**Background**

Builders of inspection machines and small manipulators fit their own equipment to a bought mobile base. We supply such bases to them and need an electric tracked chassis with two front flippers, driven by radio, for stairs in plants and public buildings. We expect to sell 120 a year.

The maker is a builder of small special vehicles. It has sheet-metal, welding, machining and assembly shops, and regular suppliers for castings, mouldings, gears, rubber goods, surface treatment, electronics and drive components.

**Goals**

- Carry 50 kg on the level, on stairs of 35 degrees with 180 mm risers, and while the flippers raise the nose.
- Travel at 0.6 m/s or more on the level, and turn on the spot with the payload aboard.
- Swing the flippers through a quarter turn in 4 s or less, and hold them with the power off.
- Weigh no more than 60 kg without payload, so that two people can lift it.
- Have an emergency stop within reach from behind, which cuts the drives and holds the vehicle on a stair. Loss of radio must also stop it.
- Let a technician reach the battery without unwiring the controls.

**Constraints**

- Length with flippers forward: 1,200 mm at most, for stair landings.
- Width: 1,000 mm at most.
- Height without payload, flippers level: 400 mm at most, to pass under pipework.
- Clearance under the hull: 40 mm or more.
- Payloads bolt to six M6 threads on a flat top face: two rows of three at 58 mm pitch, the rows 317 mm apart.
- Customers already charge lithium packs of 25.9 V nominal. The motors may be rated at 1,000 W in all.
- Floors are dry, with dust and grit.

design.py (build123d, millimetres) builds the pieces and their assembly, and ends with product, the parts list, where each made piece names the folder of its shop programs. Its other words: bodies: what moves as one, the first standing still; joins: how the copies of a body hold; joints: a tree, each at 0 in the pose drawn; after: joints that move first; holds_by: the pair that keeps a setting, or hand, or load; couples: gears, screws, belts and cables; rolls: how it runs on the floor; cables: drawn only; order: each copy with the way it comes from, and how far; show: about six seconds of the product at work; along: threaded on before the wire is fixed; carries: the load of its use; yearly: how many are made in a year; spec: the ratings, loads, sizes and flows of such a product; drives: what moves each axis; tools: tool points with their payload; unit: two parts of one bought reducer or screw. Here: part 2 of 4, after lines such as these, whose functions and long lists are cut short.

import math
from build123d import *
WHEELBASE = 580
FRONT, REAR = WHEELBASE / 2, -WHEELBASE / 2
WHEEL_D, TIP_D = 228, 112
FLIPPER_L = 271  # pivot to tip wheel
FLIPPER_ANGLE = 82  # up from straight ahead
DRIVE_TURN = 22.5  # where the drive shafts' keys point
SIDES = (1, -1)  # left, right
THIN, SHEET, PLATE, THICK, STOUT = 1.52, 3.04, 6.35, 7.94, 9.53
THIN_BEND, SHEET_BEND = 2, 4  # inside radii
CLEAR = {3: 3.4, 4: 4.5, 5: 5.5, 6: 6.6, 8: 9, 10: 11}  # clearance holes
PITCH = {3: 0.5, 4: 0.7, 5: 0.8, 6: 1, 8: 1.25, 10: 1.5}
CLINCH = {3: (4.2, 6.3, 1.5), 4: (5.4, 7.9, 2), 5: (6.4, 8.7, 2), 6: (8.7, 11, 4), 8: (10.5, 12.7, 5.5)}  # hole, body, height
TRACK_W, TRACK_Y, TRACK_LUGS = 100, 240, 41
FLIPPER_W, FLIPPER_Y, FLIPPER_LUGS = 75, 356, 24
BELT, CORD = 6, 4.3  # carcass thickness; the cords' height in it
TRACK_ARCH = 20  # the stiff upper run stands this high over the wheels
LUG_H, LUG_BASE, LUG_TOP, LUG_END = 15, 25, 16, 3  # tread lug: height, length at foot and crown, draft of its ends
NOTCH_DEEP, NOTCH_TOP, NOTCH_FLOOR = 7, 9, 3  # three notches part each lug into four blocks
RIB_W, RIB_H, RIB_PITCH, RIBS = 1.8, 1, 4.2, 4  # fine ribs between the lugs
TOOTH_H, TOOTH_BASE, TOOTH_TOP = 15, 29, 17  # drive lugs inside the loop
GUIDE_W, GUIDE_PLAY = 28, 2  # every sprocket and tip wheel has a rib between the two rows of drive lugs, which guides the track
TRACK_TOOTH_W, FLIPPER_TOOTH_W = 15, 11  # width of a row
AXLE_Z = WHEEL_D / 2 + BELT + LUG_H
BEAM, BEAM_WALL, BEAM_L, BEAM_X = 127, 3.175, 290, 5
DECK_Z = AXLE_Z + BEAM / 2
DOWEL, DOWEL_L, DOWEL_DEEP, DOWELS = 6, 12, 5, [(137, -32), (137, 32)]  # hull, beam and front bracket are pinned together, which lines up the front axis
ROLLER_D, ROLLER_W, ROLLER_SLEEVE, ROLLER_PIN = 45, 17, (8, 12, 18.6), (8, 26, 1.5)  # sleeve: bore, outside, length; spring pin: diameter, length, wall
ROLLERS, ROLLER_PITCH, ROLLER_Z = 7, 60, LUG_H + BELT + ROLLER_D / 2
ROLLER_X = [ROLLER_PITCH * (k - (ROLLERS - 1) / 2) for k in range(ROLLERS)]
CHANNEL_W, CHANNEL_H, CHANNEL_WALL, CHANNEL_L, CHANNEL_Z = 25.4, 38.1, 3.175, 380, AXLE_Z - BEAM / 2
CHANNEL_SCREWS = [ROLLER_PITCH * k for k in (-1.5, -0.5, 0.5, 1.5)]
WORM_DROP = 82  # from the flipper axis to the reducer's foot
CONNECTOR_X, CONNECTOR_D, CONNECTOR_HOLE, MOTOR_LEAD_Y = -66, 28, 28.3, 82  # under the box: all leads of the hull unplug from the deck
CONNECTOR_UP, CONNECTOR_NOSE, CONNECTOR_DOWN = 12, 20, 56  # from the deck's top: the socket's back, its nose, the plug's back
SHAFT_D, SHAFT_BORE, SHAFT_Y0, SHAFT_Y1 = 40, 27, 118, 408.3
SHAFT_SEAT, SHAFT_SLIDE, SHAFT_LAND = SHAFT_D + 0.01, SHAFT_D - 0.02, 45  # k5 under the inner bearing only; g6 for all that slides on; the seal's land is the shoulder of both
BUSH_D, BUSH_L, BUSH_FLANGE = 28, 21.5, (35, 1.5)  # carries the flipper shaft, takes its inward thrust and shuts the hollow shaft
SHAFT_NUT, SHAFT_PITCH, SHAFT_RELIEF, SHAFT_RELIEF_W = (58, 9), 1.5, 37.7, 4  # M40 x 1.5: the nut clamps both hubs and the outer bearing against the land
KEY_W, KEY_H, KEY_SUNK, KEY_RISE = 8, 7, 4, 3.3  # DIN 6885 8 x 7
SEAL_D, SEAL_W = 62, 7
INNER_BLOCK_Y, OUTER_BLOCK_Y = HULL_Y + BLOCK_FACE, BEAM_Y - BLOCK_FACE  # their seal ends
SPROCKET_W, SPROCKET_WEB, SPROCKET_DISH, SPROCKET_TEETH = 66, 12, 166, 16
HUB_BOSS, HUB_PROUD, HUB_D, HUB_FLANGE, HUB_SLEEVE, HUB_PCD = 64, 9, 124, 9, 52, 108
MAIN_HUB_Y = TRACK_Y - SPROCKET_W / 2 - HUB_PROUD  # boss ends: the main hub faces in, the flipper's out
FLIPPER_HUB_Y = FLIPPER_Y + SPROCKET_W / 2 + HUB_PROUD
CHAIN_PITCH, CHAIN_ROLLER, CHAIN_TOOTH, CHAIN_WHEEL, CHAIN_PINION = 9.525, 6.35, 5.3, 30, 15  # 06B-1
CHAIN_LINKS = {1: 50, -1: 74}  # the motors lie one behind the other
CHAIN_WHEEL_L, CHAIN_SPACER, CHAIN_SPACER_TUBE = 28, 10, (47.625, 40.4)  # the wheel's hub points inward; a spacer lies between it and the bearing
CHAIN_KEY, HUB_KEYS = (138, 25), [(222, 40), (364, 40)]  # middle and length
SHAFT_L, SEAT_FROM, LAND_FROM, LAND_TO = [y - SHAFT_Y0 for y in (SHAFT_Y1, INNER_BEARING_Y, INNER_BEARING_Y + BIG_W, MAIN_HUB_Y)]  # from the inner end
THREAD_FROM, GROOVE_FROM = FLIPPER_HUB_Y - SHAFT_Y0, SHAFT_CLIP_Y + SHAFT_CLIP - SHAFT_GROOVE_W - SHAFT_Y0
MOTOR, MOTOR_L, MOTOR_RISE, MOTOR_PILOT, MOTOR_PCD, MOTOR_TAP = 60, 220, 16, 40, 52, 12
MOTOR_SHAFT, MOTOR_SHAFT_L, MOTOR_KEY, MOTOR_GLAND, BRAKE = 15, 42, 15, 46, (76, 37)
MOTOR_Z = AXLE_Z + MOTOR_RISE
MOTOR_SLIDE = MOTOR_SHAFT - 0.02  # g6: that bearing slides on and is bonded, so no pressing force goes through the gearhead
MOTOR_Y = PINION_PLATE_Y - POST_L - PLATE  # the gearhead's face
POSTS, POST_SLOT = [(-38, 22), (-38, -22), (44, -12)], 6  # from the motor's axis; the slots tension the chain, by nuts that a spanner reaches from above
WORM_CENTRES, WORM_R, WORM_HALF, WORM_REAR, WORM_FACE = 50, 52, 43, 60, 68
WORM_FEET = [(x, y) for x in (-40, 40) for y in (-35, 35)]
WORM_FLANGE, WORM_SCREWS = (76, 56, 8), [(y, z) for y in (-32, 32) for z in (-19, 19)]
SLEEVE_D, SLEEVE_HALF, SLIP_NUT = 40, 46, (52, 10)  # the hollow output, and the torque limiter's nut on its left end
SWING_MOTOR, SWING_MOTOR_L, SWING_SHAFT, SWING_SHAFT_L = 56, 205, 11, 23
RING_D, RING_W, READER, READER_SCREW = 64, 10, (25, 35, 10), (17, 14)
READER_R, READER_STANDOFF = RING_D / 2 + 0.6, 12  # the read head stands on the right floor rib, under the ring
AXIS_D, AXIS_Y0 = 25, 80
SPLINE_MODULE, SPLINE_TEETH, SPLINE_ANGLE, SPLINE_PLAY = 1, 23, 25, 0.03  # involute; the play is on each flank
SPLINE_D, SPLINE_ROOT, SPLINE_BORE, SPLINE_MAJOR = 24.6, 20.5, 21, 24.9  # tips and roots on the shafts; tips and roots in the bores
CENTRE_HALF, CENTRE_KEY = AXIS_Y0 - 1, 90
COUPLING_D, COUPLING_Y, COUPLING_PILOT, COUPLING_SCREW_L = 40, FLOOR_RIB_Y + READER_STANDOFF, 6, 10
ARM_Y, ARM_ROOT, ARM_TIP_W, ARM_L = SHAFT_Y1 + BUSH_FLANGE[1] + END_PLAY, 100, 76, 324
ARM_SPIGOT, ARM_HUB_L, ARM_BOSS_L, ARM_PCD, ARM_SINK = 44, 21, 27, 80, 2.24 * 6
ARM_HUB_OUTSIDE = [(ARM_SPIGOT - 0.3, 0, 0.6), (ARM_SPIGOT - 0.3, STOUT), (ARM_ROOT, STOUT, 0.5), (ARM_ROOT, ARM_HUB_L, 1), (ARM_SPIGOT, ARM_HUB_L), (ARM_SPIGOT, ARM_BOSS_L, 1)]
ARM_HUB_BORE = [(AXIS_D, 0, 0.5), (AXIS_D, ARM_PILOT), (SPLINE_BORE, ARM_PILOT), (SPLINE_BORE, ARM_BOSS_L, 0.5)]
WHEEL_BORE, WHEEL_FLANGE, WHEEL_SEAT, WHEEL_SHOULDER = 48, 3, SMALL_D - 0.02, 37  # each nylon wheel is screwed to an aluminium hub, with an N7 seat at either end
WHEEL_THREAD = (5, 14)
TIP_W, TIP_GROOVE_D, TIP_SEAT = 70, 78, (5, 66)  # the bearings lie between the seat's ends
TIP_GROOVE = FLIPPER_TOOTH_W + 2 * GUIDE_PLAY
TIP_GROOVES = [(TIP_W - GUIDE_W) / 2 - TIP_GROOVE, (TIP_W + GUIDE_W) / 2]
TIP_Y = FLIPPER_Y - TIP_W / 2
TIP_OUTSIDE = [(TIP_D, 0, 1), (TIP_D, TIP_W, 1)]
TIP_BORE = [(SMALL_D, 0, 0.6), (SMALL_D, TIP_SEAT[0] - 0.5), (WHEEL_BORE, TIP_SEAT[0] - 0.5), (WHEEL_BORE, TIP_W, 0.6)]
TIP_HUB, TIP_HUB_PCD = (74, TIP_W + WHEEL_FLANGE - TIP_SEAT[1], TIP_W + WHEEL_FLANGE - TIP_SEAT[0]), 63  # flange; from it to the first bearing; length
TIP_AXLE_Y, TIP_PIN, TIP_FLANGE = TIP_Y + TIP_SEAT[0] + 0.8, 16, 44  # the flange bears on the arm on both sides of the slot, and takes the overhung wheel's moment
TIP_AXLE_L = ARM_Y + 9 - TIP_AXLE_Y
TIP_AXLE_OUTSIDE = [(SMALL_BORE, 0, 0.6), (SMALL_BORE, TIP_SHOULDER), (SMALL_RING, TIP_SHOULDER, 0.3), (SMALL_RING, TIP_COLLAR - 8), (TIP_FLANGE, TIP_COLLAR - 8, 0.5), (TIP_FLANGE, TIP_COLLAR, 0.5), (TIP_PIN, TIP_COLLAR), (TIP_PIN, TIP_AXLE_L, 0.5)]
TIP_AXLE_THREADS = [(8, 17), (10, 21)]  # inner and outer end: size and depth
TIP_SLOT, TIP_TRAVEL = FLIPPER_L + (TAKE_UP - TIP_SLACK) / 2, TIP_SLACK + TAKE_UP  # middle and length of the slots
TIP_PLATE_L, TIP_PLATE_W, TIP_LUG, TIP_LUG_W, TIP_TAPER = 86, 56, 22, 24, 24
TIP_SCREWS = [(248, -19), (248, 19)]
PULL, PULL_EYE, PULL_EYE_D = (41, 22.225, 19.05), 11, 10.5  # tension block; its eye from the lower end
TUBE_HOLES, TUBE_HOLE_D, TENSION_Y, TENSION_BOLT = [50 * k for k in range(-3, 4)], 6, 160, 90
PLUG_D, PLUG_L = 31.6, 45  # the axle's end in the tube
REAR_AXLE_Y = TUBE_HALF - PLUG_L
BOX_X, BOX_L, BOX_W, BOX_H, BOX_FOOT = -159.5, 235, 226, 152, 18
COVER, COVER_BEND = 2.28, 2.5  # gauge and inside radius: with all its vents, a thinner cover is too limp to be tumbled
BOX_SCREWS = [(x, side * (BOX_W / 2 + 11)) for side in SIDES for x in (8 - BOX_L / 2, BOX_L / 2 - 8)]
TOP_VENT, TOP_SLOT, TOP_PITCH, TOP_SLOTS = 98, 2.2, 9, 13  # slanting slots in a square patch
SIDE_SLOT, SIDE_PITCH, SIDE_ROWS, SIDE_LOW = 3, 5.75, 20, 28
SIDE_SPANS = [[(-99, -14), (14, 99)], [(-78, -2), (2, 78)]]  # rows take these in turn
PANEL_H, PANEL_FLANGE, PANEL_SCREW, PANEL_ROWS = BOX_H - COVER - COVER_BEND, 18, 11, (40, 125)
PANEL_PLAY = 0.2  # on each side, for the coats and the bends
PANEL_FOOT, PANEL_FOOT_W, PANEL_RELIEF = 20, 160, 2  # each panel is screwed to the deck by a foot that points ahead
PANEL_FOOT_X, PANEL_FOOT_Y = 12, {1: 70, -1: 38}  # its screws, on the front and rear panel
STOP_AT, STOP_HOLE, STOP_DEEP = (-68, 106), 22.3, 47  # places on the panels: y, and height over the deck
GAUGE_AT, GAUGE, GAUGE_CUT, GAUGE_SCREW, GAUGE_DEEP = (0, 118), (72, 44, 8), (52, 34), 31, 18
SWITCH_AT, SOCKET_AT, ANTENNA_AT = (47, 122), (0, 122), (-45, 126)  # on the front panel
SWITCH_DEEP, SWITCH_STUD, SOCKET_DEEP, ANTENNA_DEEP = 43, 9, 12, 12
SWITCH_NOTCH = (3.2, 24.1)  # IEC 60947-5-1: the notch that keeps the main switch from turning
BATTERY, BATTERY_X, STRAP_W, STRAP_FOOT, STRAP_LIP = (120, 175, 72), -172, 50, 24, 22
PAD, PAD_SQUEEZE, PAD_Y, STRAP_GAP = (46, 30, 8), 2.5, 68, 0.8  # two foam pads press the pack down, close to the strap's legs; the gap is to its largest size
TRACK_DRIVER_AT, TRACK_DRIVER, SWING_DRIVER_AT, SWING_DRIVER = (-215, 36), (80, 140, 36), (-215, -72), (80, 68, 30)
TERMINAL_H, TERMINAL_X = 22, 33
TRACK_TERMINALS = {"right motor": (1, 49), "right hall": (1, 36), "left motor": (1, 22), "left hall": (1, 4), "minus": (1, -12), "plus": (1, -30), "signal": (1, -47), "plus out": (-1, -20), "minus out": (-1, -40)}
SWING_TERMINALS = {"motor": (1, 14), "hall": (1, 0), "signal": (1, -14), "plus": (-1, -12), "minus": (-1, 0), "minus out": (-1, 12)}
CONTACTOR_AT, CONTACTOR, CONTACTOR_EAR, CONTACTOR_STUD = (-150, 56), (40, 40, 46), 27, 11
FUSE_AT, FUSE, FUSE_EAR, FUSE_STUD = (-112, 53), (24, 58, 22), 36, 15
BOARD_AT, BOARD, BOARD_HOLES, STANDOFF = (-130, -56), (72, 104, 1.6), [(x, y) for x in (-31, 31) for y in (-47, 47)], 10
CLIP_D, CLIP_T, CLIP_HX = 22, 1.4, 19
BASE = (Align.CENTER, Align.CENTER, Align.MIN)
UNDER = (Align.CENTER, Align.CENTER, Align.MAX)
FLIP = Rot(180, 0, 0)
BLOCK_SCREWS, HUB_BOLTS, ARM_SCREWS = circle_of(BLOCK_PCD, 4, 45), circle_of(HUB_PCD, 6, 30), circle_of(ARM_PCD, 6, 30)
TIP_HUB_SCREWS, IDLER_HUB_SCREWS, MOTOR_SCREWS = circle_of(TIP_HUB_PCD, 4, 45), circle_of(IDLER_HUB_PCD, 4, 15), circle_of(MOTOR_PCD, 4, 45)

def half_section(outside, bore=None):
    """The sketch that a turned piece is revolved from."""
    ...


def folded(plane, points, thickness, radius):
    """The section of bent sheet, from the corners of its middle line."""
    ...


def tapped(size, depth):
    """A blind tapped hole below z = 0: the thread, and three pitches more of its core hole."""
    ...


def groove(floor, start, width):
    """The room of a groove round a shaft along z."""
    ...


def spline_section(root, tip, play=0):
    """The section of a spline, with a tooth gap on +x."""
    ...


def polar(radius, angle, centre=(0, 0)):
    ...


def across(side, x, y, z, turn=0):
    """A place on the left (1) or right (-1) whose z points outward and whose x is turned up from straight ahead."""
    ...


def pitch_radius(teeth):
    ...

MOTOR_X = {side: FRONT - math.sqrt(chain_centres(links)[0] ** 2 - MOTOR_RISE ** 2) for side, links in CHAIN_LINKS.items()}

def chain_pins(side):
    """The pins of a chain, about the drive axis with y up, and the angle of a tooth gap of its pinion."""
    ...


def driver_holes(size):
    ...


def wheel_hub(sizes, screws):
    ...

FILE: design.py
def make_arm():
    with BuildPart() as arm:
        with BuildSketch() as outline:
            lean = math.asin((ARM_ROOT - ARM_TIP_W) / 2 / ARM_L)
            root = (ARM_ROOT / 2 * math.sin(lean), ARM_ROOT / 2 * math.cos(lean))
            with BuildLine():
                ThreePointArc(root, (-ARM_ROOT / 2, 0), (root[0], -root[1]))
                Polyline((root[0], -root[1]), (ARM_L, -ARM_TIP_W / 2), (ARM_L, ARM_TIP_W / 2), root)
            make_face()
            fillet(outline.vertices().group_by(Axis.X)[-1], 10)
            Circle(ARM_SPIGOT / 2, mode=Mode.SUBTRACT)
            with Locations((TIP_SLOT, 0)):
                SlotCenterToCenter(TIP_TRAVEL, TIP_PIN + 0.3, mode=Mode.SUBTRACT)
            with Locations(*TIP_SCREWS):
                Circle(6 / 2, mode=Mode.SUBTRACT)
        extrude(amount=STOUT)
        with Locations(*[Pos(x, y) * FLIP for x, y in ARM_SCREWS]):
            CounterSinkHole(CLEAR[6] / 2, ARM_SINK / 2, counter_sink_angle=90)
    return arm.part


def make_arm_hub():
    with BuildPart() as hub:
        revolve(half_section(ARM_HUB_OUTSIDE, ARM_HUB_BORE), Axis.Z)
        extrude(spline_section(SPLINE_BORE, SPLINE_MAJOR, SPLINE_PLAY), amount=ARM_BOSS_L, dir=(0, 0, 1), mode=Mode.SUBTRACT)
        with Locations(*ARM_SCREWS):
            Hole(CLEAR[6] / 2)
    return hub.part


def make_tip_wheel():
    with BuildPart() as wheel:
        revolve(half_section(TIP_OUTSIDE, TIP_BORE), Axis.Z)
        for start in TIP_GROOVES:  # they guide the drive lugs
            add(groove(TIP_GROOVE_D, start, TIP_GROOVE), mode=Mode.SUBTRACT)
        with Locations(*[(x, y, TIP_W) for x, y in TIP_HUB_SCREWS]):
            add(tapped(*WHEEL_THREAD), mode=Mode.SUBTRACT)
    return wheel.part


def make_tip_hub():
    return wheel_hub(TIP_HUB, TIP_HUB_SCREWS)


def make_tip_axle():
    with BuildPart() as axle:
        revolve(half_section(TIP_AXLE_OUTSIDE), Axis.Z)
        for end, thread in zip((FLIP, Pos(0, 0, TIP_AXLE_L)), TIP_AXLE_THREADS):
            with Locations(end):
                add(tapped(*thread), mode=Mode.SUBTRACT)
    return axle.part


def make_tip_plate():
    start, end, bend = ARM_L - TIP_PLATE_L, ARM_L - SHEET / 2, ARM_L - SHEET - SHEET_BEND - 1
    with BuildPart() as plate:
        extrude(folded(Plane.XZ, [(start, SHEET / 2), (end, SHEET / 2), (end, TIP_LUG)], SHEET, SHEET_BEND), amount=TIP_PLATE_W / 2, both=True)
        with BuildSketch() as outline:  # it narrows to the lug
            half = [(start, TIP_PLATE_W / 2), (bend - TIP_TAPER, TIP_PLATE_W / 2), (bend, TIP_LUG_W / 2), (ARM_L, TIP_LUG_W / 2)]
            Polygon(*[(x, -y) for x, y in half], *half[::-1], align=None)
            fillet(outline.vertices().group_by(Axis.X)[0], 3)
            with Locations((TIP_SLOT, 0)):
                SlotCenterToCenter(TIP_TRAVEL, CLEAR[10], mode=Mode.SUBTRACT)
            with Locations(*TIP_SCREWS):
                Circle(CLEAR[6] / 2, mode=Mode.SUBTRACT)
        extrude(amount=TIP_LUG, mode=Mode.INTERSECT)
        with Locations(Pos(ARM_L, 0, SHEET + PULL[2] / 2) * Rot(0, 90, 0)):
            Hole(CLEAR[8] / 2, SHEET)
    return plate.part


def make_tension_block():
    with BuildPart() as block:
        with Locations((-PULL_EYE, 0)):
            Box(*PULL, align=(Align.MIN, Align.CENTER, Align.MIN))
        Hole(PULL_EYE_D / 2)
        with Locations(Pos(PULL[0] - PULL_EYE, 0, PULL[2] / 2) * Rot(0, 90, 0)):
            Hole(8 / 2, PULL[0] - PULL_EYE)
    return block.part


# ================================================================ control box
def make_box_cover():
    wall, top, foot = (BOX_W - COVER) / 2, BOX_H - COVER / 2, BOX_W / 2 + BOX_FOOT
    with BuildPart() as cover:
        extrude(folded(Plane.YZ, [(-foot, COVER / 2), (-wall, COVER / 2), (-wall, top), (wall, top), (wall, COVER / 2), (foot, COVER / 2)], COVER, COVER_BEND), amount=BOX_L / 2, both=True)
        with BuildSketch(Plane.XY.offset(BOX_H)):
            for step in (TOP_PITCH * (k - (TOP_SLOTS - 1) / 2) for k in range(TOP_SLOTS)):
                with Locations(Rot(0, 0, 45) * Pos(0, step)):
                    SlotOverall(min(TOP_VENT * math.sqrt(2) - 2 * abs(step), 1.2 * TOP_VENT), TOP_SLOT)
        extrude(amount=-COVER, mode=Mode.SUBTRACT)
        with BuildSketch(Plane.XZ):
            for row in range(SIDE_ROWS):
                for start, end in SIDE_SPANS[row % 2]:
                    with Locations(((start + end) / 2, SIDE_LOW + row * SIDE_PITCH)):
                        SlotOverall(end - start, SIDE_SLOT)
            with Locations(*[(way * (BOX_L / 2 - PANEL_SCREW), z) for way in SIDES for z in PANEL_ROWS]):
                Circle(CLEAR[4] / 2)
        extrude(amount=BOX_W, both=True, mode=Mode.SUBTRACT)
        with Locations(*BOX_SCREWS):
            Cylinder(CLEAR[5] / 2, COVER, align=BASE, mode=Mode.SUBTRACT)
    return cover.part


def end_panel(way, holes, windows=()):
    """An end of the box: its face lies on x = 0, its flanges point along way and its foot ahead."""
    edge, knee = BOX_W / 2 - COVER - PANEL_PLAY - THIN / 2, 2 * THIN + THIN_BEND
    with BuildPart() as panel:
        extrude(folded(Plane.XY, [(way * PANEL_FLANGE, -edge), (way * THIN / 2, -edge), (way * THIN / 2, edge), (way * PANEL_FLANGE, edge)], THIN, THIN_BEND), amount=PANEL_H, dir=(0, 0, 1))
        Box(2 * THIN, PANEL_FOOT_W + 2 * PANEL_RELIEF, knee, align=BASE, mode=Mode.SUBTRACT)
        extrude(folded(Plane.XZ, [(way * THIN / 2, knee), (way * THIN / 2, THIN / 2), (PANEL_FOOT, THIN / 2)], THIN, THIN_BEND), amount=PANEL_FOOT_W / 2, both=True)
        with Locations(*[(PANEL_FOOT_X, side * PANEL_FOOT_Y[-way], THIN) for side in SIDES]):
            Hole(CLEAR[4] / 2, THIN)
        with BuildSketch(Plane.XZ):
            with Locations(*[(way * PANEL_SCREW, z) for z in PANEL_ROWS]):
                Circle(CLINCH[4][0] / 2)
        extrude(amount=BOX_W, both=True, mode=Mode.SUBTRACT)
        with BuildSketch(Plane.YZ):
            for at, d in holes:
                with Locations(at):
                    Circle(d / 2)
            for at, size in windows:
                with Locations(at):
                    RectangleRounded(*size, 1)
        extrude(amount=way * THIN, mode=Mode.SUBTRACT)
    return panel.part


def make_rear_panel():
    return end_panel(1, [(STOP_AT, STOP_HOLE), *[((GAUGE_AT[0] + way * GAUGE_SCREW, GAUGE_AT[1]), CLEAR[3]) for way in SIDES]], [(GAUGE_AT, GAUGE_CUT)])


def make_front_panel():
    notch = (SWITCH_AT[0], SWITCH_AT[1] + STOP_HOLE / 2), (SWITCH_NOTCH[0], 2 * (SWITCH_NOTCH[1] - STOP_HOLE))
    return end_panel(-1, [(SWITCH_AT, STOP_HOLE), (SOCKET_AT, 16.3), (ANTENNA_AT, 8.3)], [notch])


def make_control_board():
    with BuildPart() as board:
        with BuildSketch():
            RectangleRounded(*BOARD[:2], 2)
            with Locations(*BOARD_HOLES):
                Circle(3.2 / 2, mode=Mode.SUBTRACT)
        extrude(amount=BOARD[2])
    return board.part


# ================================================================ bought: tracks and rollers
def loop_edges(arcs, lift):
    """A loop anticlockwise over arcs (centre, radius, from, to), lifted off them, with straights where they don't meet."""
    edges = []
    for (centre, r, start, end), following in zip(arcs, arcs[1:] + arcs[:1]):
        edges.append(Edge.make_three_point_arc(*[polar(r + lift, a, centre) for a in (start, (start + end) / 2, end)]))
        onward = polar(following[1] + lift, following[2], following[0])
        if (onward - edges[-1] @ 1).length > 0.01:
            edges.append(Edge.make_line(edges[-1] @ 1, onward))
    return edges


def rubber_track(arcs, width, lugs, tooth_w, first):
    """An endless track about z whose first arc is the sprocket; a drive lug lies at the angle first on it."""
    cords = loop_edges(arcs, CORD)
    length = sum(edge.length for edge in cords)
    pitch, start = length / lugs, math.radians(first - arcs[0][2]) * (arcs[0][1] + CORD)

    def station(distance):
        """A place on the inside of the carcass, x along it and y outward."""
        distance %= length
        for edge in cords:
            if distance <= edge.length:
                along = edge % (distance / edge.length)
                return Plane(origin=edge @ (distance / edge.length), x_dir=-along, z_dir=(0, 0, 1)).location * Pos(0, -CORD)
            distance -= edge.length

    with BuildPart(mode=Mode.PRIVATE) as lug:
        with BuildSketch():
            Polygon((-LUG_BASE / 2, BELT / 2), (LUG_BASE / 2, BELT / 2), (LUG_BASE / 2, BELT), (LUG_TOP / 2, BELT + LUG_H), (-LUG_TOP / 2, BELT + LUG_H), (-LUG_BASE / 2, BELT), align=None)
        extrude(amount=width / 2, both=True)
        with BuildSketch(Plane.ZY):
            crown, half = BELT + LUG_H, width / 2 - 0.2
            Polygon((-half, 0), (half, 0), (half, BELT), (half - LUG_END, crown), (LUG_END - half, crown), (-half, BELT), align=None)
            for z in (-width / 4, 0, width / 4):
                Polygon((z - NOTCH_FLOOR / 2, crown - NOTCH_DEEP), (z + NOTCH_FLOOR / 2, crown - NOTCH_DEEP), (z + NOTCH_TOP / 2 * width / TRACK_W, crown), (z - NOTCH_TOP / 2 * width / TRACK_W, crown), align=None, mode=Mode.SUBTRACT)
        extrude(amount=LUG_BASE, both=True, mode=Mode.INTERSECT)
        for way in SIDES:
            with BuildSketch(Plane.XY.offset(way * (GUIDE_W / 2 + GUIDE_PLAY + tooth_w / 2))):
                Polygon((-TOOTH_TOP / 2, -TOOTH_H), (TOOTH_TOP / 2, -TOOTH_H), (TOOTH_BASE / 2, 1), (0, BELT - 1), (-TOOTH_BASE / 2, 1), align=None)
            extrude(amount=tooth_w / 2, both=True)
    with BuildPart() as track:
        with BuildSketch(Plane.XY.offset(-width / 2)):
            add(Face(Wire(loop_edges(arcs, BELT)), [Wire(loop_edges(arcs, 0))]))
            with Locations(*[station(start + (k + 0.5) * pitch + (rib - (RIBS - 1) / 2) * RIB_PITCH * (1 if width == TRACK_W else 0.9)) * Pos(0, BELT) for k in range(lugs) for rib in range(RIBS)]):
                Rectangle(RIB_W, 2 * RIB_H)
        extrude(amount=width)
        with Locations(*[station(start + k * pitch) for k in range(lugs)]):
            add(lug.part)
    return track.part


def make_main_track():
    r, drop = WHEEL_D / 2, (FRONT ** 2 - TRACK_ARCH ** 2) / (2 * TRACK_ARCH)
    lean = math.degrees(math.atan(FRONT / drop))
    arcs = [((0, 0), r, -90, 90 - lean), ((-FRONT, -drop), drop + r + TRACK_ARCH, 90 - lean, 90 + lean), ((-WHEELBASE, 0), r, 90 + lean, 270)]
    return rubber_track(arcs, TRACK_W, TRACK_LUGS, TRACK_TOOTH_W, DRIVE_TURN)


def make_flipper_track():
    lean, step = math.degrees(math.asin((WHEEL_D - TIP_D) / 2 / FLIPPER_L)), 360 / SPROCKET_TEETH
    arcs = [((0, 0), WHEEL_D / 2, 90 - lean, 270 + lean), ((FLIPPER_L, 0), TIP_D / 2, lean - 90, 90 - lean)]
    return rubber_track(arcs, FLIPPER_W, FLIPPER_LUGS, FLIPPER_TOOTH_W, 180 + (DRIVE_TURN - FLIPPER_ANGLE) % step)


def make_roller():
    """The tread with the outer rings of its two bearings."""
    with BuildPart() as roller:
        Cylinder(ROLLER_D / 2, ROLLER_W)
        fillet(roller.edges().filter_by(GeomType.CIRCLE), 1.5)
        Hole(ROLLER_SLEEVE[1] / 2 + 0.05)
    return roller.part


# ================================================================ bought: drives
def make_track_motor():
    """Planetary head, brushless motor and brake; the shaft points to +z and the leads to +x."""
    head, motor = 70, 105
    with BuildPart() as unit:
        Cylinder(MOTOR / 2, head, align=UNDER)
        with BuildSketch(Plane.XY.offset(-head)) as frame:
            Rectangle(MOTOR, MOTOR)
            chamfer(frame.vertices(), 7)
        extrude(amount=-motor)
        Cylinder(MOTOR / 2 - 1.5, MOTOR_L, align=UNDER)
        with Locations((0, 0, -MOTOR_L)):
            Cylinder(BRAKE[0] / 2, BRAKE[1], align=BASE)
        chamfer(unit.edges().group_by(Axis.Z)[0], 2)
        Cylinder(MOTOR_PILOT / 2, 3, align=BASE)
        with Locations((0, 0, -MOTOR_Y - MOTOR_LEAD_Y)):
            Box(MOTOR_GLAND, 22, 26, align=(Align.MIN, Align.CENTER, Align.CENTER))
        with Locations((0, 0, -20)):
            Cylinder(MOTOR_SHAFT / 2 + 0.03, 25, align=BASE, mode=Mode.SUBTRACT)
        with Locations(*MOTOR_SCREWS):
            add(tapped(5, MOTOR_TAP), mode=Mode.SUBTRACT)
    return unit.part


def keyed_shaft(diameter, length, key, rise, middle):
    """A gearhead's output shaft with its key on +x."""
    with BuildPart() as shaft:
        with Locations((0, 0, -19.9)):
            Cylinder(diameter / 2, length + 19.9, align=BASE)
        chamfer(shaft.edges().group_by(Axis.Z)[-1], 0.5)
        with BuildSketch(Plane(origin=(0, 0, middle), x_dir=(0, 0, 1), z_dir=(1, 0, 0))):
            SlotOverall(18, key)
        extrude(amount=diameter / 2 + rise)
    return shaft.part


def make_track_motor_shaft():
    return keyed_shaft(MOTOR_SLIDE, MOTOR_SHAFT_L, 5, 2, MOTOR_KEY)


def make_flipper_motor():
    with BuildPart() as unit:
        with BuildSketch():
            RectangleRounded(*WORM_FLANGE[:2], 4)
            with Locations(*WORM_SCREWS):
                Circle(CLEAR[5] / 2, mode=Mode.SUBTRACT)
        extrude(amount=-WORM_FLANGE[2])
        Cylinder(SWING_MOTOR / 2 - 0.5, SWING_MOTOR_L - 35, align=UNDER)
        Cylinder(SWING_MOTOR / 2 - 2, SWING_MOTOR_L, align=UNDER)
        chamfer(unit.edges().group_by(Axis.Z)[0], 2)
        Cylinder(MOTOR_PILOT / 2, 2.5, align=BASE)
        with Locations((0, 0, -20)):
            Cylinder(SWING_SHAFT / 2 + 0.03, 25, align=BASE, mode=Mode.SUBTRACT)
    return unit.part


def make_flipper_motor_shaft():
    return keyed_shaft(SWING_SHAFT, SWING_SHAFT_L, 4, 1.5, 12)


WORM_INPUT = Plane(origin=(-WORM_FACE, 0, -WORM_CENTRES), x_dir=(0, 1, 0), z_dir=(1, 0, 0))
WORM_D, WORM_L, WORM_WHEEL_D = 19, 104, 80


def make_worm_case():
    """About the output axis, which runs along y; the worm lies below it, with its flange to -x."""
    with BuildPart() as case:
        with BuildSketch(Plane.XZ) as outline:
            with Locations((-WORM_REAR, -WORM_DROP)):
                Rectangle(WORM_REAR + WORM_R, WORM_DROP + WORM_R, align=(Align.MIN, Align.MIN))
            fillet(outline.vertices().group_by(Axis.Y)[-1], 30)
            fillet(outline.vertices().group_by(Axis.Y)[0].sort_by(Axis.X)[-1], 6)
        extrude(amount=WORM_HALF, both=True)
        with BuildSketch(WORM_INPUT):
            RectangleRounded(*WORM_FLANGE[:2], 4)
        extrude(amount=WORM_FACE - WORM_REAR)
        with Locations(Rot(90, 0, 0)):
            Cylinder(SLEEVE_D / 2 + 0.03, 2 * WORM_HALF, mode=Mode.SUBTRACT)
            Cylinder(WORM_WHEEL_D / 2 + 1, 24.2, mode=Mode.SUBTRACT)
        with Locations(WORM_INPUT.location):
            Cylinder(WORM_D / 2 + 0.03, WORM_L + 3.1, align=BASE, mode=Mode.SUBTRACT)
            Cylinder(MOTOR_PILOT / 2 + 0.02, 3, align=BASE, mode=Mode.SUBTRACT)
            with Locations(*[Pos(y, z) * FLIP for y, z in WORM_SCREWS]):
                add(tapped(5, 10), mode=Mode.SUBTRACT)
        with Locations(*[Pos(x, y, -WORM_DROP) * FLIP for x, y in WORM_FEET]):
            add(tapped(8, 15), mode=Mode.SUBTRACT)
    return case.part


def make_worm():
    with BuildPart() as worm:
        with Locations((0, 0, 3.05)):
            Cylinder(WORM_D / 2, WORM_L, align=BASE)
        Cylinder(SWING_SHAFT / 2, SWING_SHAFT_L + 2, align=BASE, mode=Mode.SUBTRACT)
        Box(SWING_SHAFT / 2 + 1.8, 4, SWING_SHAFT_L + 2, align=(Align.MIN, Align.CENTER, Align.MIN), mode=Mode.SUBTRACT)
    return worm.part


def make_worm_wheel():
    """The hollow output with its wheel; the limiter's cones and springs between them aren't drawn"""
    with BuildPart() as wheel:
        Cylinder(SLEEVE_D / 2, 2 * SLEEVE_HALF)
        with Locations((0, 0, SLEEVE_HALF)):
            Cylinder(SLIP_NUT[0] / 2, SLIP_NUT[1], align=BASE)
            with PolarLocations(SLIP_NUT[0] / 2, 4):
                Box(5, 6, SLIP_NUT[1], align=BASE, mode=Mode.SUBTRACT)
        Cylinder(WORM_WHEEL_D / 2, 24)
        Hole(AXIS_D / 2)
        Box(AXIS_D / 2 + KEY_RISE, KEY_W, 3 * SLEEVE_HALF, align=(Align.MIN, Align.CENTER, Align.CENTER), mode=Mode.SUBTRACT)
    return wheel.part


def make_encoder_reader():
    with BuildPart() as reader:
        with Locations((READER_R, 0)):
            Box(*READER, align=(Align.MIN, Align.CENTER, Align.MIN))
        fillet(reader.edges().filter_by(Axis.Z), 1.5)
        with Locations(*[(READER_R + READER_SCREW[0], way * READER_SCREW[1]) for way in SIDES]):
            Hole(CLEAR[3] / 2)
    return reader.part

def chain_wheel(teeth, tip_d, hub_d, length, bore, key_w, key_top, set_screw=0):
    """A 06B sprocket: teeth centred on z = 0, hub toward +z, a tooth gap and the keyway on +x."""
    seat, flank, p = 0.505 * CHAIN_ROLLER, 0.12 * CHAIN_ROLLER * (teeth + 2), pitch_radius(teeth)
    span = math.radians(70 - 45 / teeth)
    end, centre = (p - seat * math.cos(span), seat * math.sin(span)), (p - (seat + flank) * math.cos(span), (seat + flank) * math.sin(span))
    far = math.hypot(*centre)
    r = min(tip_d / 2 + 0.3, far + 0.98 * flank)
    turn = math.atan2(centre[1], centre[0]) - math.acos((far ** 2 + r ** 2 - flank ** 2) / (2 * far * r))
    tip = (r * math.cos(turn), r * math.sin(turn))
    a = sum(math.atan2(q[1] - centre[1], q[0] - centre[0]) for q in (end, tip)) / 2
    on = (centre[0] + flank * math.cos(a), centre[1] + flank * math.sin(a))
    with BuildPart() as wheel:
        with BuildSketch(mode=Mode.PRIVATE) as gap:
            with BuildLine():
                ThreePointArc(end, (p - seat, 0), (end[0], -end[1]))
                ThreePointArc((end[0], -end[1]), (on[0], -on[1]), (tip[0], -tip[1]))
                Polyline((tip[0], -tip[1]), (r + 1, -tip[1]), (r + 1, tip[1]), tip)
                ThreePointArc(tip, on, end)
            make_face()
        with BuildSketch():
            Circle(tip_d / 2)
            with PolarLocations(0, teeth):
                add(gap.sketch, mode=Mode.SUBTRACT)
        extrude(amount=CHAIN_TOOTH / 2, both=True)
        Cylinder(hub_d / 2, length - CHAIN_TOOTH / 2, align=BASE)
        Hole(bore / 2)
        Box(key_top, key_w, 3 * length, align=(Align.MIN, Align.CENTER, Align.CENTER), mode=Mode.SUBTRACT)
        if set_screw:
            with Locations(Pos(0, 0, length / 2) * Rot(0, 90, 0)):
                Cylinder(set_screw / 2, hub_d, align=BASE, mode=Mode.SUBTRACT)
    return wheel.part


def make_chain_wheel():
    return chain_wheel(CHAIN_WHEEL, 95.2, HUB_SLEEVE, CHAIN_WHEEL_L, SHAFT_D, KEY_W, SHAFT_D / 2 + KEY_RISE)


def make_chain_pinion():
    return chain_wheel(CHAIN_PINION, 49.7, 34, 25, MOTOR_SHAFT, 5, 9.8, 5)


def roller_chain(side):
    pins = chain_pins(side)[0]
    links = [Location((p + q) / 2, (0, 0, math.degrees(math.atan2(q.Y - p.Y, q.X - p.X)))) for p, q in zip(pins, pins[1:] + pins[:1])]
    with BuildPart() as chain:
        for places, inner, thick in ((links[::2], 2.86, 1.4), (links[1::2], 4.32, 1.05)):
            with BuildSketch(Plane.XY.offset(inner), Plane.XY.offset(-inner - thick)):
                with Locations(*places):
                    SlotCenterToCenter(CHAIN_PITCH, 8.26)
            extrude(amount=thick)
        with Locations(*pins):
            Cylinder(CHAIN_ROLLER / 2, 6)
            Cylinder(3.28 / 2, 13.5)
    return chain.part


def make_left_chain():
    return roller_chain(1)


def make_right_chain():
    return roller_chain(-1)


# ================================================================ bought: bearings, seals, rings and fasteners
def ring(bore, outside, height):
    with BuildPart() as part:
        Cylinder(outside / 2, height, align=BASE)
        Hole(bore / 2)
    return part.part


def inner_ring(bore, outside, width):
    with BuildPart() as part:
        revolve(half_section([(outside, 0), (outside, width)], [(bore, 0, 0.3), (bore, width, 0.3)]), Axis.Z)
    return part.part


def outer_ring(inner, outside, width, land):
    """A ball bearing's outer ring with its balls and sunk seals."""
    with BuildPart() as part:
        revolve(half_section([(outside, 0, 0.3), (outside, width, 0.3)], [(land, 0), (land, 0.4), (inner + 0.1, 0.4), (inner + 0.1, width - 0.4), (land, width - 0.4), (land, width)]), Axis.Z)
    return part.part


def make_flipper_bush():
    """Its flange lies on z = 0."""
    flange, thick = BUSH_FLANGE
    with BuildPart() as bush:
        revolve(half_section([(BUSH_D, thick - BUSH_L, 0.4), (BUSH_D, 0), (flange, 0), (flange, thick)], [(AXIS_D, thick - BUSH_L), (AXIS_D, thick, 0.8)]), Axis.Z)
    return bush.part


def spring_pin(diameter, length, wall):
    with BuildPart() as pin:
        revolve(half_section([(diameter, -length / 2, wall / 2), (diameter, length / 2, wall / 2)], [(diameter - 2 * wall, -length / 2), (diameter - 2 * wall, length / 2)]), Axis.Z)
        Box(diameter, 0.8, length, align=(Align.MIN, Align.CENTER, Align.CENTER), mode=Mode.SUBTRACT)
    return pin.part


def slotted_nut(size, outside, height):
    with BuildPart() as part:
        revolve(half_section([(outside, 0, 0.5), (outside, height, 1.5)], [(size, 0), (size, height)]), Axis.Z)
        with PolarLocations(outside / 2, 4):
            Box(5, 6, height, align=BASE, mode=Mode.SUBTRACT)
    return part.part


def make_shaft_seal():
    r, h, w = SHAFT_LAND / 2, (SEAL_D - SHAFT_LAND) / 2, SEAL_W
    case = [(0.93, 0), (1, 0.1), (1, 0.9), (0.93, 1), (0.76, 1), (0.72, 0.95), (0.72, 0.28)]
    lips = [(0.3, 0.28), (0.25, 0.42), (0.41, 0.66), (0.36, 0.88), (0.23, 0.95), (0, 0.72), (0.205, 0.28), (0, 0.1), (0, 0.04), (0.22, 0)]
    with BuildPart() as seal:
        with BuildSketch(Plane.XZ):
            Polygon(*[(r + a * h, b * w) for a, b in case], *[(r + a * w, b * w) for a, b in lips], align=None)
        revolve(axis=Axis.Z)
    return seal.part


def circlip(groove, thick, wide, lug, inside):
    """DIN 471 on a shaft, DIN 472 inside a bore."""
    way, r = -1 if inside else 1, groove / 2
    eyes = [polar(r + way * lug / 2, 180 + end * math.degrees(1.1 * lug / r)) for end in SIDES]
    with BuildPart() as clip:
        with BuildSketch():
            with Locations((way * 0.2 * wide, 0)):
                Circle(r + way * 0.8 * wide)
            if inside:
                Circle(r, mode=Mode.REPLACE)
                with Locations((-0.2 * wide, 0)):
                    Circle(r - 0.8 * wide, mode=Mode.SUBTRACT)
            with Locations(*eyes):
                Circle(0.48 * lug)
                Circle(1.25, mode=Mode.SUBTRACT)
            if not inside:
                Circle(r, mode=Mode.SUBTRACT)
            Rectangle(groove, lug, align=(Align.MAX, Align.CENTER), mode=Mode.SUBTRACT)
        extrude(amount=thick)
    return clip.part


def parallel_key(length):
    with BuildPart() as key:
        with BuildSketch():
            SlotOverall(length, KEY_W)
        extrude(amount=KEY_H)
        chamfer(key.edges().filter_by(Plane.XY), 0.3)
    return key.part


HEX = {5: 8, 6: 10, 8: 13, 10: 15}  # across flats
FLANGE = {5: (11.8, 1, 5.4), 6: (14.2, 1.1, 6.6), 8: (18, 1.2, 8.1), 10: (22.3, 1.5, 9.2)}  # DIN 6921: flange, its edge, head height
SOCKET = {3: (5.5, 2.5), 4: (7, 3), 5: (8.5, 4), 6: (10, 5), 8: (13, 6), 10: (16, 8)}  # ISO 4762: head, key
BUTTON = {4: (7.6, 2.2, 2.5), 5: (9.5, 2.75, 3), 6: (10.5, 3.3, 4), 8: (14, 4.4, 5), 10: (17.5, 5.5, 6)}  # ISO 7380: head, height, key


def hexagon(flats, height, flange=None):
    with BuildPart(mode=Mode.PRIVATE) as head:
        with BuildSketch():
            RegularPolygon(flats / 2, 6, major_radius=False)
        extrude(amount=height)
        Cone(0.475 * flats + 1.732 * height, 0.475 * flats, height, align=BASE, mode=Mode.INTERSECT)
        if flange:
            revolve(half_section([(flange[0], 0), (flange[0], flange[1]), (flats - 0.2, flange[1] + 0.22 * (flange[0] - flats))]), Axis.Z)
    return head.part


def screw(kind, size, length):
    """A standard screw: its head bears on z = 0 and its shank points down."""
    key = top = 0
    with BuildPart() as part:
        revolve(half_section([(size, -length, min(0.6, 0.12 * size)), (size, 0)]), Axis.Z)
        if kind == "ISO4762":
            key, top = SOCKET[size][1], size
            revolve(half_section([(SOCKET[size][0], 0), (SOCKET[size][0], size, 0.08 * size)]), Axis.Z)
        elif kind == "ISO7380":
            head, top, key = BUTTON[size]
            revolve(half_section([(head, 0), (head, 0.15 * top), (0.9 * head, 0.42 * top), (0.7 * head, 0.76 * top), (0.42 * head, top)]), Axis.Z)
        elif kind == "ISO10642":
            key = 4
            Cone(size / 2, 1.12 * size, 0.62 * size, align=UNDER)
        elif kind == "ISO4026":
            key = size / 2
        elif kind == "ISO4017":
            add(hexagon(HEX[size], 5.3))
        elif kind == "DIN6921":
            add(hexagon(HEX[size], FLANGE[size][2], FLANGE[size]))
        if key:
            with BuildSketch(Plane.XY.offset(top)):
                RegularPolygon(key / 2, 6, major_radius=False)
            extrude(amount=-0.6 * key, mode=Mode.SUBTRACT)
    return part.part


def nut(size, flats, height, flange=None):
    with BuildPart() as part:
        add(hexagon(flats, height, flange))
        Hole(size / 2)
    return part.part


def clinch_nut(size, knurl=0):
    hole, body, height = CLINCH[size]
    with BuildPart() as part:
        revolve(half_section([(hole + knurl, -0.9), (hole + knurl, 0), (body, 0), (body, height)], [(size, -0.9), (size, height)]), Axis.Z)
    return part.part


def stud(size, length):
    with BuildPart() as part:
        revolve(half_section([(size, 0), (size, length, 0.6)]), Axis.Z)
    return part.part


def make_dowel():
    with BuildPart() as part:
        revolve(half_section([(DOWEL, 0, 0.6), (DOWEL, DOWEL_L, 0.6)]), Axis.Z)
    return part.part


def make_cable_clip():
    r = CLIP_D / 2 + CLIP_T
    with BuildPart() as clip:
        with BuildSketch(Plane.XZ):
            Rectangle(CLIP_HX + 6, 2 * CLIP_T, align=(Align.MIN, Align.MIN))
            with Locations((0, r)):
                Circle(r)
                Circle(CLIP_D / 2, mode=Mode.SUBTRACT)
        extrude(amount=6, both=True)
        with Locations((CLIP_HX, 0)):
            Hole(5.3 / 2)
    return clip.part


# ================================================================ bought: electrics
def make_battery():
    with BuildPart() as pack:
        Box(*BATTERY, align=BASE)
        fillet(pack.edges(), 4)
    return pack.part


def make_battery_pad():
    with BuildPart() as pad:
        Box(*PAD[:2], PAD[2] - PAD_SQUEEZE + 0.3, align=UNDER)  # drawn squeezed, and a little into the pack
    return pad.part


def motor_driver(size, terminals):
    """A driver on a flanged plate, finned on top, with a row of upright terminals along its front and rear edges."""
    length, width, height = size
    with BuildPart() as driver:
        Box(length, width, 3, align=BASE)
        Box(length, width - 24, TERMINAL_H, align=BASE)
        Box(length - 30, width - 24, height, align=BASE)
        with Locations((0, 0, height)):
            with GridLocations(7, 0, 6, 1):
                Box(4, width, height - TERMINAL_H - 2, align=UNDER, mode=Mode.SUBTRACT)
        with Locations(*driver_holes(size)):
            Hole(CLEAR[4] / 2)
        with Locations(*[(way * TERMINAL_X, y, TERMINAL_H) for way, y in terminals.values()]):
            Box(10, 10, 2, align=BASE)
    return driver.part


def make_track_driver():
    return motor_driver(TRACK_DRIVER, TRACK_TERMINALS)


def make_flipper_driver():
    return motor_driver(SWING_DRIVER, SWING_TERMINALS)


def eared_unit(size, ear, studs):
    with BuildPart() as unit:
        Box(*size, align=BASE)
        fillet(unit.edges().filter_by(Axis.Z), 4)
        with BuildSketch():
            SlotCenterToCenter(2 * ear, 12, rotation=90)
            with Locations((0, -ear), (0, ear)):
                Circle(CLEAR[4] / 2, mode=Mode.SUBTRACT)
        extrude(amount=3)
        with Locations(*[(x, y, size[2]) for x, y in studs]):
            Cylinder(4, 6, align=BASE)
    return unit.part


def make_contactor():
    return eared_unit(CONTACTOR, CONTACTOR_EAR, [(-CONTACTOR_STUD, 0), (CONTACTOR_STUD, 0)])


def make_fuse_holder():
    return eared_unit(FUSE, FUSE_EAR, [(0, -FUSE_STUD), (0, FUSE_STUD)])


def small_unit(size):
    with BuildPart() as unit:
        Box(*size, align=BASE)
        fillet(unit.edges().filter_by(Axis.Z), 2)
    return unit.part


def make_gauge():
    with BuildPart() as gauge:
        Box(*GAUGE, align=BASE)
        chamfer(gauge.edges().group_by(Axis.Z)[-1], 1.5)
        Box(GAUGE_CUT[0] - 0.6, GAUGE_CUT[1] - 0.6, GAUGE_DEEP, align=UNDER)
        chamfer(gauge.edges().filter_by(Axis.Z).group_by(Axis.Z)[0], 1)
        with Locations((0, -8, GAUGE[2]), (0, 9, GAUGE[2])):
            Box(54, 13, 3, mode=Mode.SUBTRACT)  # the two display windows
        with Locations(*[Pos(way * GAUGE_SCREW, 0) * FLIP for way in SIDES]):
            add(tapped(3, 5.5), mode=Mode.SUBTRACT)
    return gauge.part


def make_stop_body():
    with BuildPart() as body:
        revolve(half_section([(22, -13), (22, 0), (29.5, 0), (29.5, 11, 1)]), Axis.Z)
        with Locations((0, 0, 11)):
            Hole(9.05, 6)
    return body.part


def make_stop_head():
    with BuildPart() as head:
        with Locations((0, 0, 20)):
            Cylinder(20, 12, align=BASE)
        fillet(head.edges().group_by(Axis.Z)[-1], 8)
        fillet(head.edges().group_by(Axis.Z)[0], 1.5)
        with Locations((0, 0, 10)):
            Cylinder(9, 12, align=BASE)
    return head.part


def make_stop_contacts():
    with BuildPart() as block:
        with Locations((0, 0, -13)):
            Box(29.5, 29.5, 6, align=UNDER)
            Box(38, 10, STOP_DEEP - 13, align=UNDER)
    return block.part


def make_main_switch():
    """A battery isolator: its body lies behind the panel's back, at z = 0."""
    with BuildPart() as switch:
        Cylinder(20, SWITCH_DEEP - 8, align=UNDER)
        Cylinder(11, 12, align=BASE)
        Box(20, 6, 26, align=BASE)
        Box(SWITCH_NOTCH[0] - 0.4, STOP_HOLE / 2 + 1.2, THIN - 0.2, align=(Align.CENTER, Align.MIN, Align.MIN))
        with Locations((-SWITCH_STUD, 0), (SWITCH_STUD, 0)):
            Cylinder(4, SWITCH_DEEP, align=UNDER)
    return switch.part


def make_charge_socket():
    with BuildPart() as socket:
        revolve(half_section([(10, -SOCKET_DEEP), (10, -7.5), (16, -7.5), (16, -2.5), (19, -2.5), (19, 0), (16, 0), (16, 11.5, 0.4)]), Axis.Z)
        with Locations((0, 0, 11.5)):
            Hole(6.6, 10.5)
        with PolarLocations(3.8, 3):
            Cylinder(1, 9.5, align=BASE)
    return socket.part


def make_deck_socket():
    """It stands in the deck from below, whose top is z = 0; a key on its nose clocks the plug."""
    flange = -SHEET - 3
    with BuildPart() as socket:
        revolve(half_section([(26, -CONNECTOR_NOSE, 0.6), (26, flange), (36, flange), (36, -SHEET), (CONNECTOR_D, -SHEET), (CONNECTOR_D, CONNECTOR_UP, 0.6)]), Axis.Z)
        with Locations((0, 0, flange)):
            Box(14.5, 3, CONNECTOR_NOSE + flange, align=(Align.MIN, Align.CENTER, Align.MAX))
    return socket.part


def make_deck_plug():
    """It latches on the socket's nose; its contacts aren't drawn"""
    mouth = -SHEET - 4
    with BuildPart() as plug:
        revolve(half_section([(24, -CONNECTOR_DOWN, 1), (24, -44), (29, -44, 1), (29, -26), (35, -26, 1), (35, mouth, 1)]), Axis.Z)
        with Locations((0, 0, -CONNECTOR_NOSE)):
            Cylinder(26.04 / 2, CONNECTOR_NOSE, align=BASE, mode=Mode.SUBTRACT)
            Box(14.7, 3.1, CONNECTOR_NOSE, align=(Align.MIN, Align.CENTER, Align.MIN), mode=Mode.SUBTRACT)
    return plug.part


def make_antenna():
    with BuildPart() as antenna:
        revolve(half_section([(8, -ANTENNA_DEEP, 0.6), (8, 0), (14, 0), (14, 5), (10, 7), (9, 28, 2)]), Axis.Z)
    return antenna.part


# ================================================================ places
def both(place):
    """The places that a function gives for the left side, then for the right."""
    found = [place(side) for side in SIDES]
    return [p for some in found for p in (some if isinstance(some, list) else [some])]


def at_drive(side, y):
    return across(side, FRONT, y, AXLE_Z, DRIVE_TURN)


def at_front(side, y):
    return across(side, FRONT, y, AXLE_Z)


def at_rear(side, y):
    return across(side, REAR, y, AXLE_Z)


def at_arm(side, y, along=0):
    return across(side, FRONT, y, AXLE_Z, FLIPPER_ANGLE) * Pos(along, 0)


def at_tip(side, y):
    return at_arm(side, y, FLIPPER_L)


def at_motor(side, y, turn=0):
    return across(side, MOTOR_X[side], y, MOTOR_Z, turn)


def at_posts(side, y):
    return [across(side, MOTOR_X[side] + x, y, MOTOR_Z + z) for x, z in POSTS]


def at_slotted(side, y, thickness):
    """A motor's plate from y outward; on the left it is turned over."""
    return across(-1, MOTOR_X[side], y if side < 0 else -y - thickness, MOTOR_Z)


def at_beam(side, y, holes):
    return [across(side, BEAM_X + x, y, AXLE_Z + z) for x, z in holes]


def at_blocks(side):
    return [at_front(side, INNER_BLOCK_Y) * FLIP, at_front(side, OUTER_BLOCK_Y)]


def at_hubs(side):
    return [at_drive(side, MAIN_HUB_Y), at_drive(side, FLIPPER_HUB_Y) * FLIP]


def at_pinion(side, y):
    return at_motor(side, y, chain_pins(side)[1])


def at_panel(way, at, inset=0):
    """A place on the front (1) or rear (-1) panel whose z points out of the box and whose y points up."""
    return Plane(origin=(BOX_X + way * (BOX_L / 2 - inset), at[0], DECK_Z + at[1]), x_dir=(0, way, 0), z_dir=(way, 0, 0)).location


def spread(place, points, z=0, flip=False):
    return [place * Pos(x, y, z) * (FLIP if flip else Pos()) for x, y in points]


def at_channel(side, z):
    return [Pos(x, side * TRACK_Y, CHANNEL_Z + z) for x in CHANNEL_SCREWS]


def at_rollers(side):
    return [across(side, x, TRACK_Y, ROLLER_Z, 90) for x in ROLLER_X]


def at_tip_hub(side):
    return at_tip(side, TIP_Y + TIP_W + WHEEL_FLANGE) * FLIP


def at_panel_screws(side, y):
    return [across(side, BOX_X + way * (BOX_L / 2 - PANEL_SCREW), y, DECK_Z + z) for way in SIDES for z in PANEL_ROWS]


WORM = Pos(FRONT, 0, AXLE_Z)
WORM_AXIS = WORM * WORM_INPUT.location
READER_AT = across(-1, FRONT, COUPLING_Y, AXLE_Z, -90)
DECK, ORIGIN = Pos(0, 0, DECK_Z), Pos()
BACKWARD = Rot(0, -90, 0)  # z points to the rear


# ================================================================ parts list: copies in all, and what each is
BLACK = "#101012 paint"


def made(count, folder, material, finish, threads=()):
    return count, {"folder": folder, "material": material, "finish": finish, **({"threads": list(threads)} if threads else {})}


def standard(count, name):
    return count, {"bought": name, "finish": "zinc steel"}


def bought(count, name, material, finish, grams, threads=(), **more):
    return count, {"bought": name, "material": material, "finish": finish, "grams": grams, **({"threads": list(threads)} if threads else {}), **more}


def thread(size, start, way, length, male=False, pitch=None):
    return {"male": male, "d": size, "pitch": pitch or PITCH[size], "from": list(Vector(start)), "to": list(Vector(start) + Vector(way) * length)}


UP, DOWN, AHEAD, BACK, LEFT, RIGHT = [0, 0, 1], [0, 0, -1], [1, 0, 0], [-1, 0, 0], [0, 1, 0], [0, -1, 0]


def flange_bolt(count, size, length, grams):
    free = 2 * PITCH[size]
    return bought(count, f"hex flange bolt M{size} x {length}, class 8.8, zinc plated, DIN 6921", "steel, class 8.8", "zinc steel", grams, [thread(size, (0, 0, -free), DOWN, length - free, True)])


def flange_nut(count, size, grams):
    return bought(count, f"serrated flange nut M{size}, class 8, zinc plated, DIN 6923", "steel, class 8", "zinc steel", grams, [thread(size, (0, 0, 0), UP, size)])


def beam_nut(count):
    return bought(count, "self-clinching nut M8, zinc plated", "steel", "zinc steel", 3.5, [thread(8, (0, 0, CLINCH[8][2]), DOWN, CLINCH[8][2] + 0.9)])


def key(count, length):
    return bought(count, f"parallel key DIN6885 A 8 x 7 x {length}, steel C45", "steel C45", "bright steel", round(0.42 * length))


def ring_clip(count, name, grams):
    return bought(count, name, "spring steel", "blackened steel", grams, flexible=True)


SHEET_AL, PLATE_AL, TUBE_AL = "aluminium 5052-H32", "aluminium 6061-T6", "aluminium 6063-T6"
TRACK_MOTOR = "brushless planetary gear motor 24 V 400 W, 25:1, 120 rpm, shaft 15 g6 x 42, with Hall sensors, thermistor and 2 N m 24 V 12 W power-off brake"
FLIPPER_MOTOR = "brushless planetary gear motor 24 V 200 W, 20:1, 150 rpm, with Hall sensors, thermistor and 1 N m 24 V 7 W power-off brake"
REDUCER = "worm reducer, 50 mm centres, 30:1, 150 N m at 5 rpm, sealed, hollow output 25 with built-in friction torque limiter set to 240 N m"
BIG_BEARING, ROLLER = "sealed ball bearing 6008-2RS, 40 x 68 x 15", "polyamide guide roller 45 x 17, moulded on two sealed ball bearings, bore 8, 100 kg"
MOTOR_CONNECTOR, BATTERY_CONNECTOR = "keyed latching panel connector, 28 mm hole, 3 x 40 A and 12 signal contacts", "keyed latching panel connector, 28 mm hole, 2 x 100 A and 2 x 10 A, plug with shrouded contacts"
STOP_BUTTON = "latching emergency stop button with metal collar, 22 mm hole, flat 40 mm mushroom, 1 NC 10 A"
ISOLATOR, SOCKET_NAME, ANTENNA = "battery main switch 48 V 100 A, 22 mm hole", "charge socket GX16, 3 poles, 7 A", "stub antenna 2.4 GHz, M8 stud"
PARTS = {
    "Tray": made(1, "tray", SHEET_AL, BLACK),
    "Left side plate": made(1, "left_side_plate", SHEET_AL, BLACK),
    "Right side plate": made(1, "right_side_plate", SHEET_AL, BLACK),
    "Cross rib": made(1, "cross_rib", SHEET_AL, BLACK),
    "Floor rib": made(2, "floor_rib", SHEET_AL, BLACK),
    "Deck": made(1, "deck", PLATE_AL, BLACK),
    "Side beam": made(2, "side_beam", TUBE_AL, BLACK),
    "Roller channel": made(2, "roller_channel", TUBE_AL, BLACK),
    "Rear plate": made(2, "rear_plate", PLATE_AL, BLACK),
    "Front bracket": made(2, "front_bracket", PLATE_AL, BLACK),
    "Motor plate": made(2, "motor_plate", PLATE_AL, "aluminium"),
    "Pinion plate": made(2, "pinion_plate", PLATE_AL, "aluminium"),
    "Motor post": made(6, "motor_post", PLATE_AL, "aluminium"),
    "Battery strap": made(1, "battery_strap", SHEET_AL, "aluminium"),
    "Bearing block": made(4, "bearing_block", PLATE_AL, BLACK),
    "Drive shaft": made(2, "drive_shaft", "steel C45", "blackened steel", [thread(SHAFT_D, (0, 0, SHAFT_L), DOWN, SHAFT_L - THREAD_FROM, True, SHAFT_PITCH)]),
    "Chain spacer": made(2, "chain_spacer", PLATE_AL, "aluminium"),
    "Sprocket hub": made(4, "sprocket_hub", PLATE_AL, BLACK),
    "Sprocket": made(4, "sprocket", "PA6", "black plastic"),
    "Guide disc": made(2, "guide_disc", SHEET_AL, BLACK),
    "Cross tube": made(1, "cross_tube", TUBE_AL, BLACK),
    "Rear axle": made(2, "rear_axle", "steel C45", "zinc steel", [thread(8, (-PLUG_D / 2, 0, TENSION_Y - REAR_AXLE_Y), AHEAD, PLUG_D)]),
    "Idler": made(2, "idler", "PA6", "black plastic"),
    "Idler hub": made(2, "idler_hub", PLATE_AL, BLACK),
    "Idler spacer": made(2, "idler_spacer", PLATE_AL, "aluminium"),
    "Axle collar": made(2, "axle_collar", PLATE_AL, "aluminium"),
    "Centre shaft": made(1, "centre_shaft", "alloy steel 42CrMo4", "bright steel"),
    "Coupling sleeve": made(2, "coupling_sleeve", "steel C45", "blackened steel"),
    "Flipper shaft": made(2, "flipper_shaft", "alloy steel 42CrMo4", "bright steel"),
    "Arm": made(2, "arm", PLATE_AL, BLACK),
    "Arm hub": made(2, "arm_hub", "aluminium 7075-T6", BLACK),
    "Tip plate": made(2, "tip_plate", "mild steel S235", BLACK),
    "Tension block": made(2, "tension_block", "mild steel S235", "zinc steel"),
    "Tip axle": made(2, "tip_axle", "steel C45", "zinc steel"),
    "Tip wheel": made(2, "tip_wheel", "PA6", "black plastic"),
    "Tip hub": made(2, "tip_hub", PLATE_AL, BLACK),
    "Tip spacer": made(2, "tip_spacer", PLATE_AL, "aluminium"),
    "Box cover": made(1, "box_cover", SHEET_AL, BLACK),
    "Rear panel": made(1, "rear_panel", SHEET_AL, BLACK),
    "Front panel": made(1, "front_panel", SHEET_AL, BLACK),
    "Control board": made(1, "control_board", "FR4", "green plastic"),

    "Main track": bought(2, "endless steel-corded rubber track, 100 wide, 41 lugs at 46.5, length +0 / -0.5 %, in matched pairs", "rubber", "#262628 rubber", 3000),
    "Flipper track": bought(2, "endless steel-corded rubber track, 75 wide, 24 lugs at 46.5, length +0 / -0.5 %", "rubber", "#262628 rubber", 1300),
    "Roller": bought(2 * ROLLERS, ROLLER, "PA6", "black plastic", 42),
    "Roller sleeve": bought(2 * ROLLERS, ROLLER, "steel", "bright steel", 9),
    "Track motor": bought(2, TRACK_MOTOR, "aluminium", "black paint", 3100, [thread(5, (x, y, 0), DOWN, MOTOR_TAP) for x, y in MOTOR_SCREWS]),
    "Track motor shaft": bought(2, TRACK_MOTOR, "steel", "bright steel", 90),
    "Flipper motor": bought(1, FLIPPER_MOTOR, "aluminium", "black paint", 1900),
    "Flipper motor shaft": bought(1, FLIPPER_MOTOR, "steel", "bright steel", 33),
    "Worm case": bought(1, REDUCER, "aluminium", "grey paint", 1900, [*[thread(8, (x, y, -WORM_DROP), UP, 15) for x, y in WORM_FEET], *[thread(5, (-WORM_FACE, y, z - WORM_CENTRES), AHEAD, 10) for y, z in WORM_SCREWS]]),
    "Worm": bought(1, REDUCER, "case-hardening steel 16MnCr5", "bright steel", 210),
    "Worm wheel": bought(1, REDUCER, "steel hub, bronze rim", "bronze", 1400),
    "Encoder ring": bought(1, "magnetic ring 40 x 64 x 10 for an absolute encoder", "aluminium and ferrite", "dark grey plastic", 70),
    "Encoder reader": bought(1, "absolute magnetic read head 5 V, PWM output", "PA6", "black plastic", 15),
    "Chain wheel": bought(2, "sprocket 06B-1, 30 teeth, finished to order: hub 52, bore 40, keyway 8", "steel C45", "steel", 350),
    "Chain pinion": bought(2, "sprocket 06B-1, 15 teeth, bore 15, keyway 5", "steel C45", "steel", 168, [thread(5, (17, 0, 12.5), BACK, 7.2)]),
    "Left chain": bought(1, f"roller chain 06B-1, {CHAIN_LINKS[1]} links with its connecting link", "steel", "grey steel", 195),
    "Right chain": bought(1, f"roller chain 06B-1, {CHAIN_LINKS[-1]} links with its connecting link", "steel", "grey steel", 289),
    "Drive bearing outer ring": bought(4, BIG_BEARING, "bearing steel 100Cr6", "bright steel", 125),
    "Drive bearing inner ring": bought(4, BIG_BEARING, "bearing steel 100Cr6", "bright steel", 65),
    "Flipper bush": bought(2, "flanged composite bush 25 x 28 x 21.5, flange 35", "mild steel strip with sintered bronze and PTFE lining", "tin-plated steel", 24),
    "Pinion bearing outer ring": (2, {"bought": "BEARING 6002"}),
    "Pinion bearing inner ring": (2, {"bought": "BEARING 6002"}),
    "Idler bearing outer ring": (4, {"bought": "BEARING 6004"}),
    "Idler bearing inner ring": (4, {"bought": "BEARING 6004"}),
    "Tip bearing outer ring": (4, {"bought": "BEARING 6004"}),
    "Tip bearing inner ring": (4, {"bought": "BEARING 6004"}),
    "Shaft seal": bought(2, "rotary shaft seal 45 x 62 x 7, type AS, nbr", "rubber", "black rubber", 22),
    "Thrust washer": bought(2, "bronze thrust washer 25 x 40 x 2", "phosphor bronze", "bronze", 13),
    "Shaft circlip": ring_clip(2, "shaft circlip DIN 471 40 x 1.75, groove 37.5 x 1.85", 6),
    "Block circlip": ring_clip(4, "bore circlip DIN 472 68 x 2.5, groove 71 x 2.65", 19),
    "Shaft nut": bought(2, "self-locking slotted bearing nut M40 x 1.5, 58 x 9", "steel", "blackened steel", 88, [thread(SHAFT_D, (0, 0, 0), UP, SHAFT_NUT[1], pitch=SHAFT_PITCH)]),
    "Chain wheel key": key(2, CHAIN_KEY[1]),
    "Hub key": key(4, HUB_KEYS[0][1]),
    "Coupling key": key(1, CENTRE_KEY),
    "Sprocket sleeve": bought(24, "knurled compression limiter for M6, 12 x 12, zinc plated", "steel", "zinc steel", 7.5),
    "Roller pin": bought(2 * ROLLERS, "slotted spring pin ISO 8752 8 x 26, heavy duty", "spring steel", "blackened steel", 6),
    "Inner dowel": standard(4, f"ISO2338 {DOWEL}x{DOWEL_L}"),
    "Outer dowel": standard(4, f"ISO2338 {DOWEL}x{DOWEL_L}"),

    "Battery": bought(1, "lithium battery pack 25.9 V 20 Ah, 100 A, with protection board, thermistor, its own 80 A fuse and a charge lead fused at 7.5 A", "lithium cells in shrink sleeve", "blue plastic", 2900),
    "Battery pad": bought(2, "self-adhesive EPDM foam pad 46 x 30 x 8", "foam", "black rubber", 1.5),
    "Track driver": bought(1, "two-channel brushless motor driver 24 V, 2 x 35 A, with enable input, speed outputs and 2 A ready contact", "aluminium", "aluminium", 450),
    "Flipper driver": bought(1, "brushless motor driver 24 V, 20 A, with enable input and 2 A ready contact", "aluminium", "aluminium", 170),
    "Contactor": bought(1, "DC contactor 100 A, coil 24 V 4 W", "PBT", "black plastic", 180),
    "Fuse holder": bought(1, "fuse holder with bolt-down fuse 60 A 58 V", "PA6", "red plastic", 45),
    "Control fuse holder": bought(2, "self-adhesive fuse holder with mini blade fuse 5 A 32 V", "PA6", "black plastic", 8),
    "Radio receiver": bought(1, "radio receiver 2.4 GHz, 5 V, serial output that is silent unless valid signals arrive", "ABS", "black plastic", 15),
    "Watchdog relay": bought(1, "circuit board relay, coil 24 V 0.4 W, 1 NO 5 A 30 V DC", "PBT", "black plastic", 10),
    "Charge gauge": bought(1, "panel battery gauge 24 V", "ABS", "black plastic", 40, [thread(3, (way * GAUGE_SCREW, 0, 0), UP, 5.5) for way in SIDES]),
    "Stop button body": bought(1, STOP_BUTTON, "zinc", "chrome", 30, [thread(22, (0, 0, -0.5), DOWN, 12.5, True, 1.5)]),
    "Stop button head": bought(1, STOP_BUTTON, "PA6", "#d8201c plastic", 14),
    "Stop button nut": bought(1, STOP_BUTTON, "PA6", "grey plastic", 4, [thread(22, (0, 0, 0), UP, 6, pitch=1.5)]),
    "Stop button contacts": bought(1, STOP_BUTTON, "PA6", "grey plastic", 17),
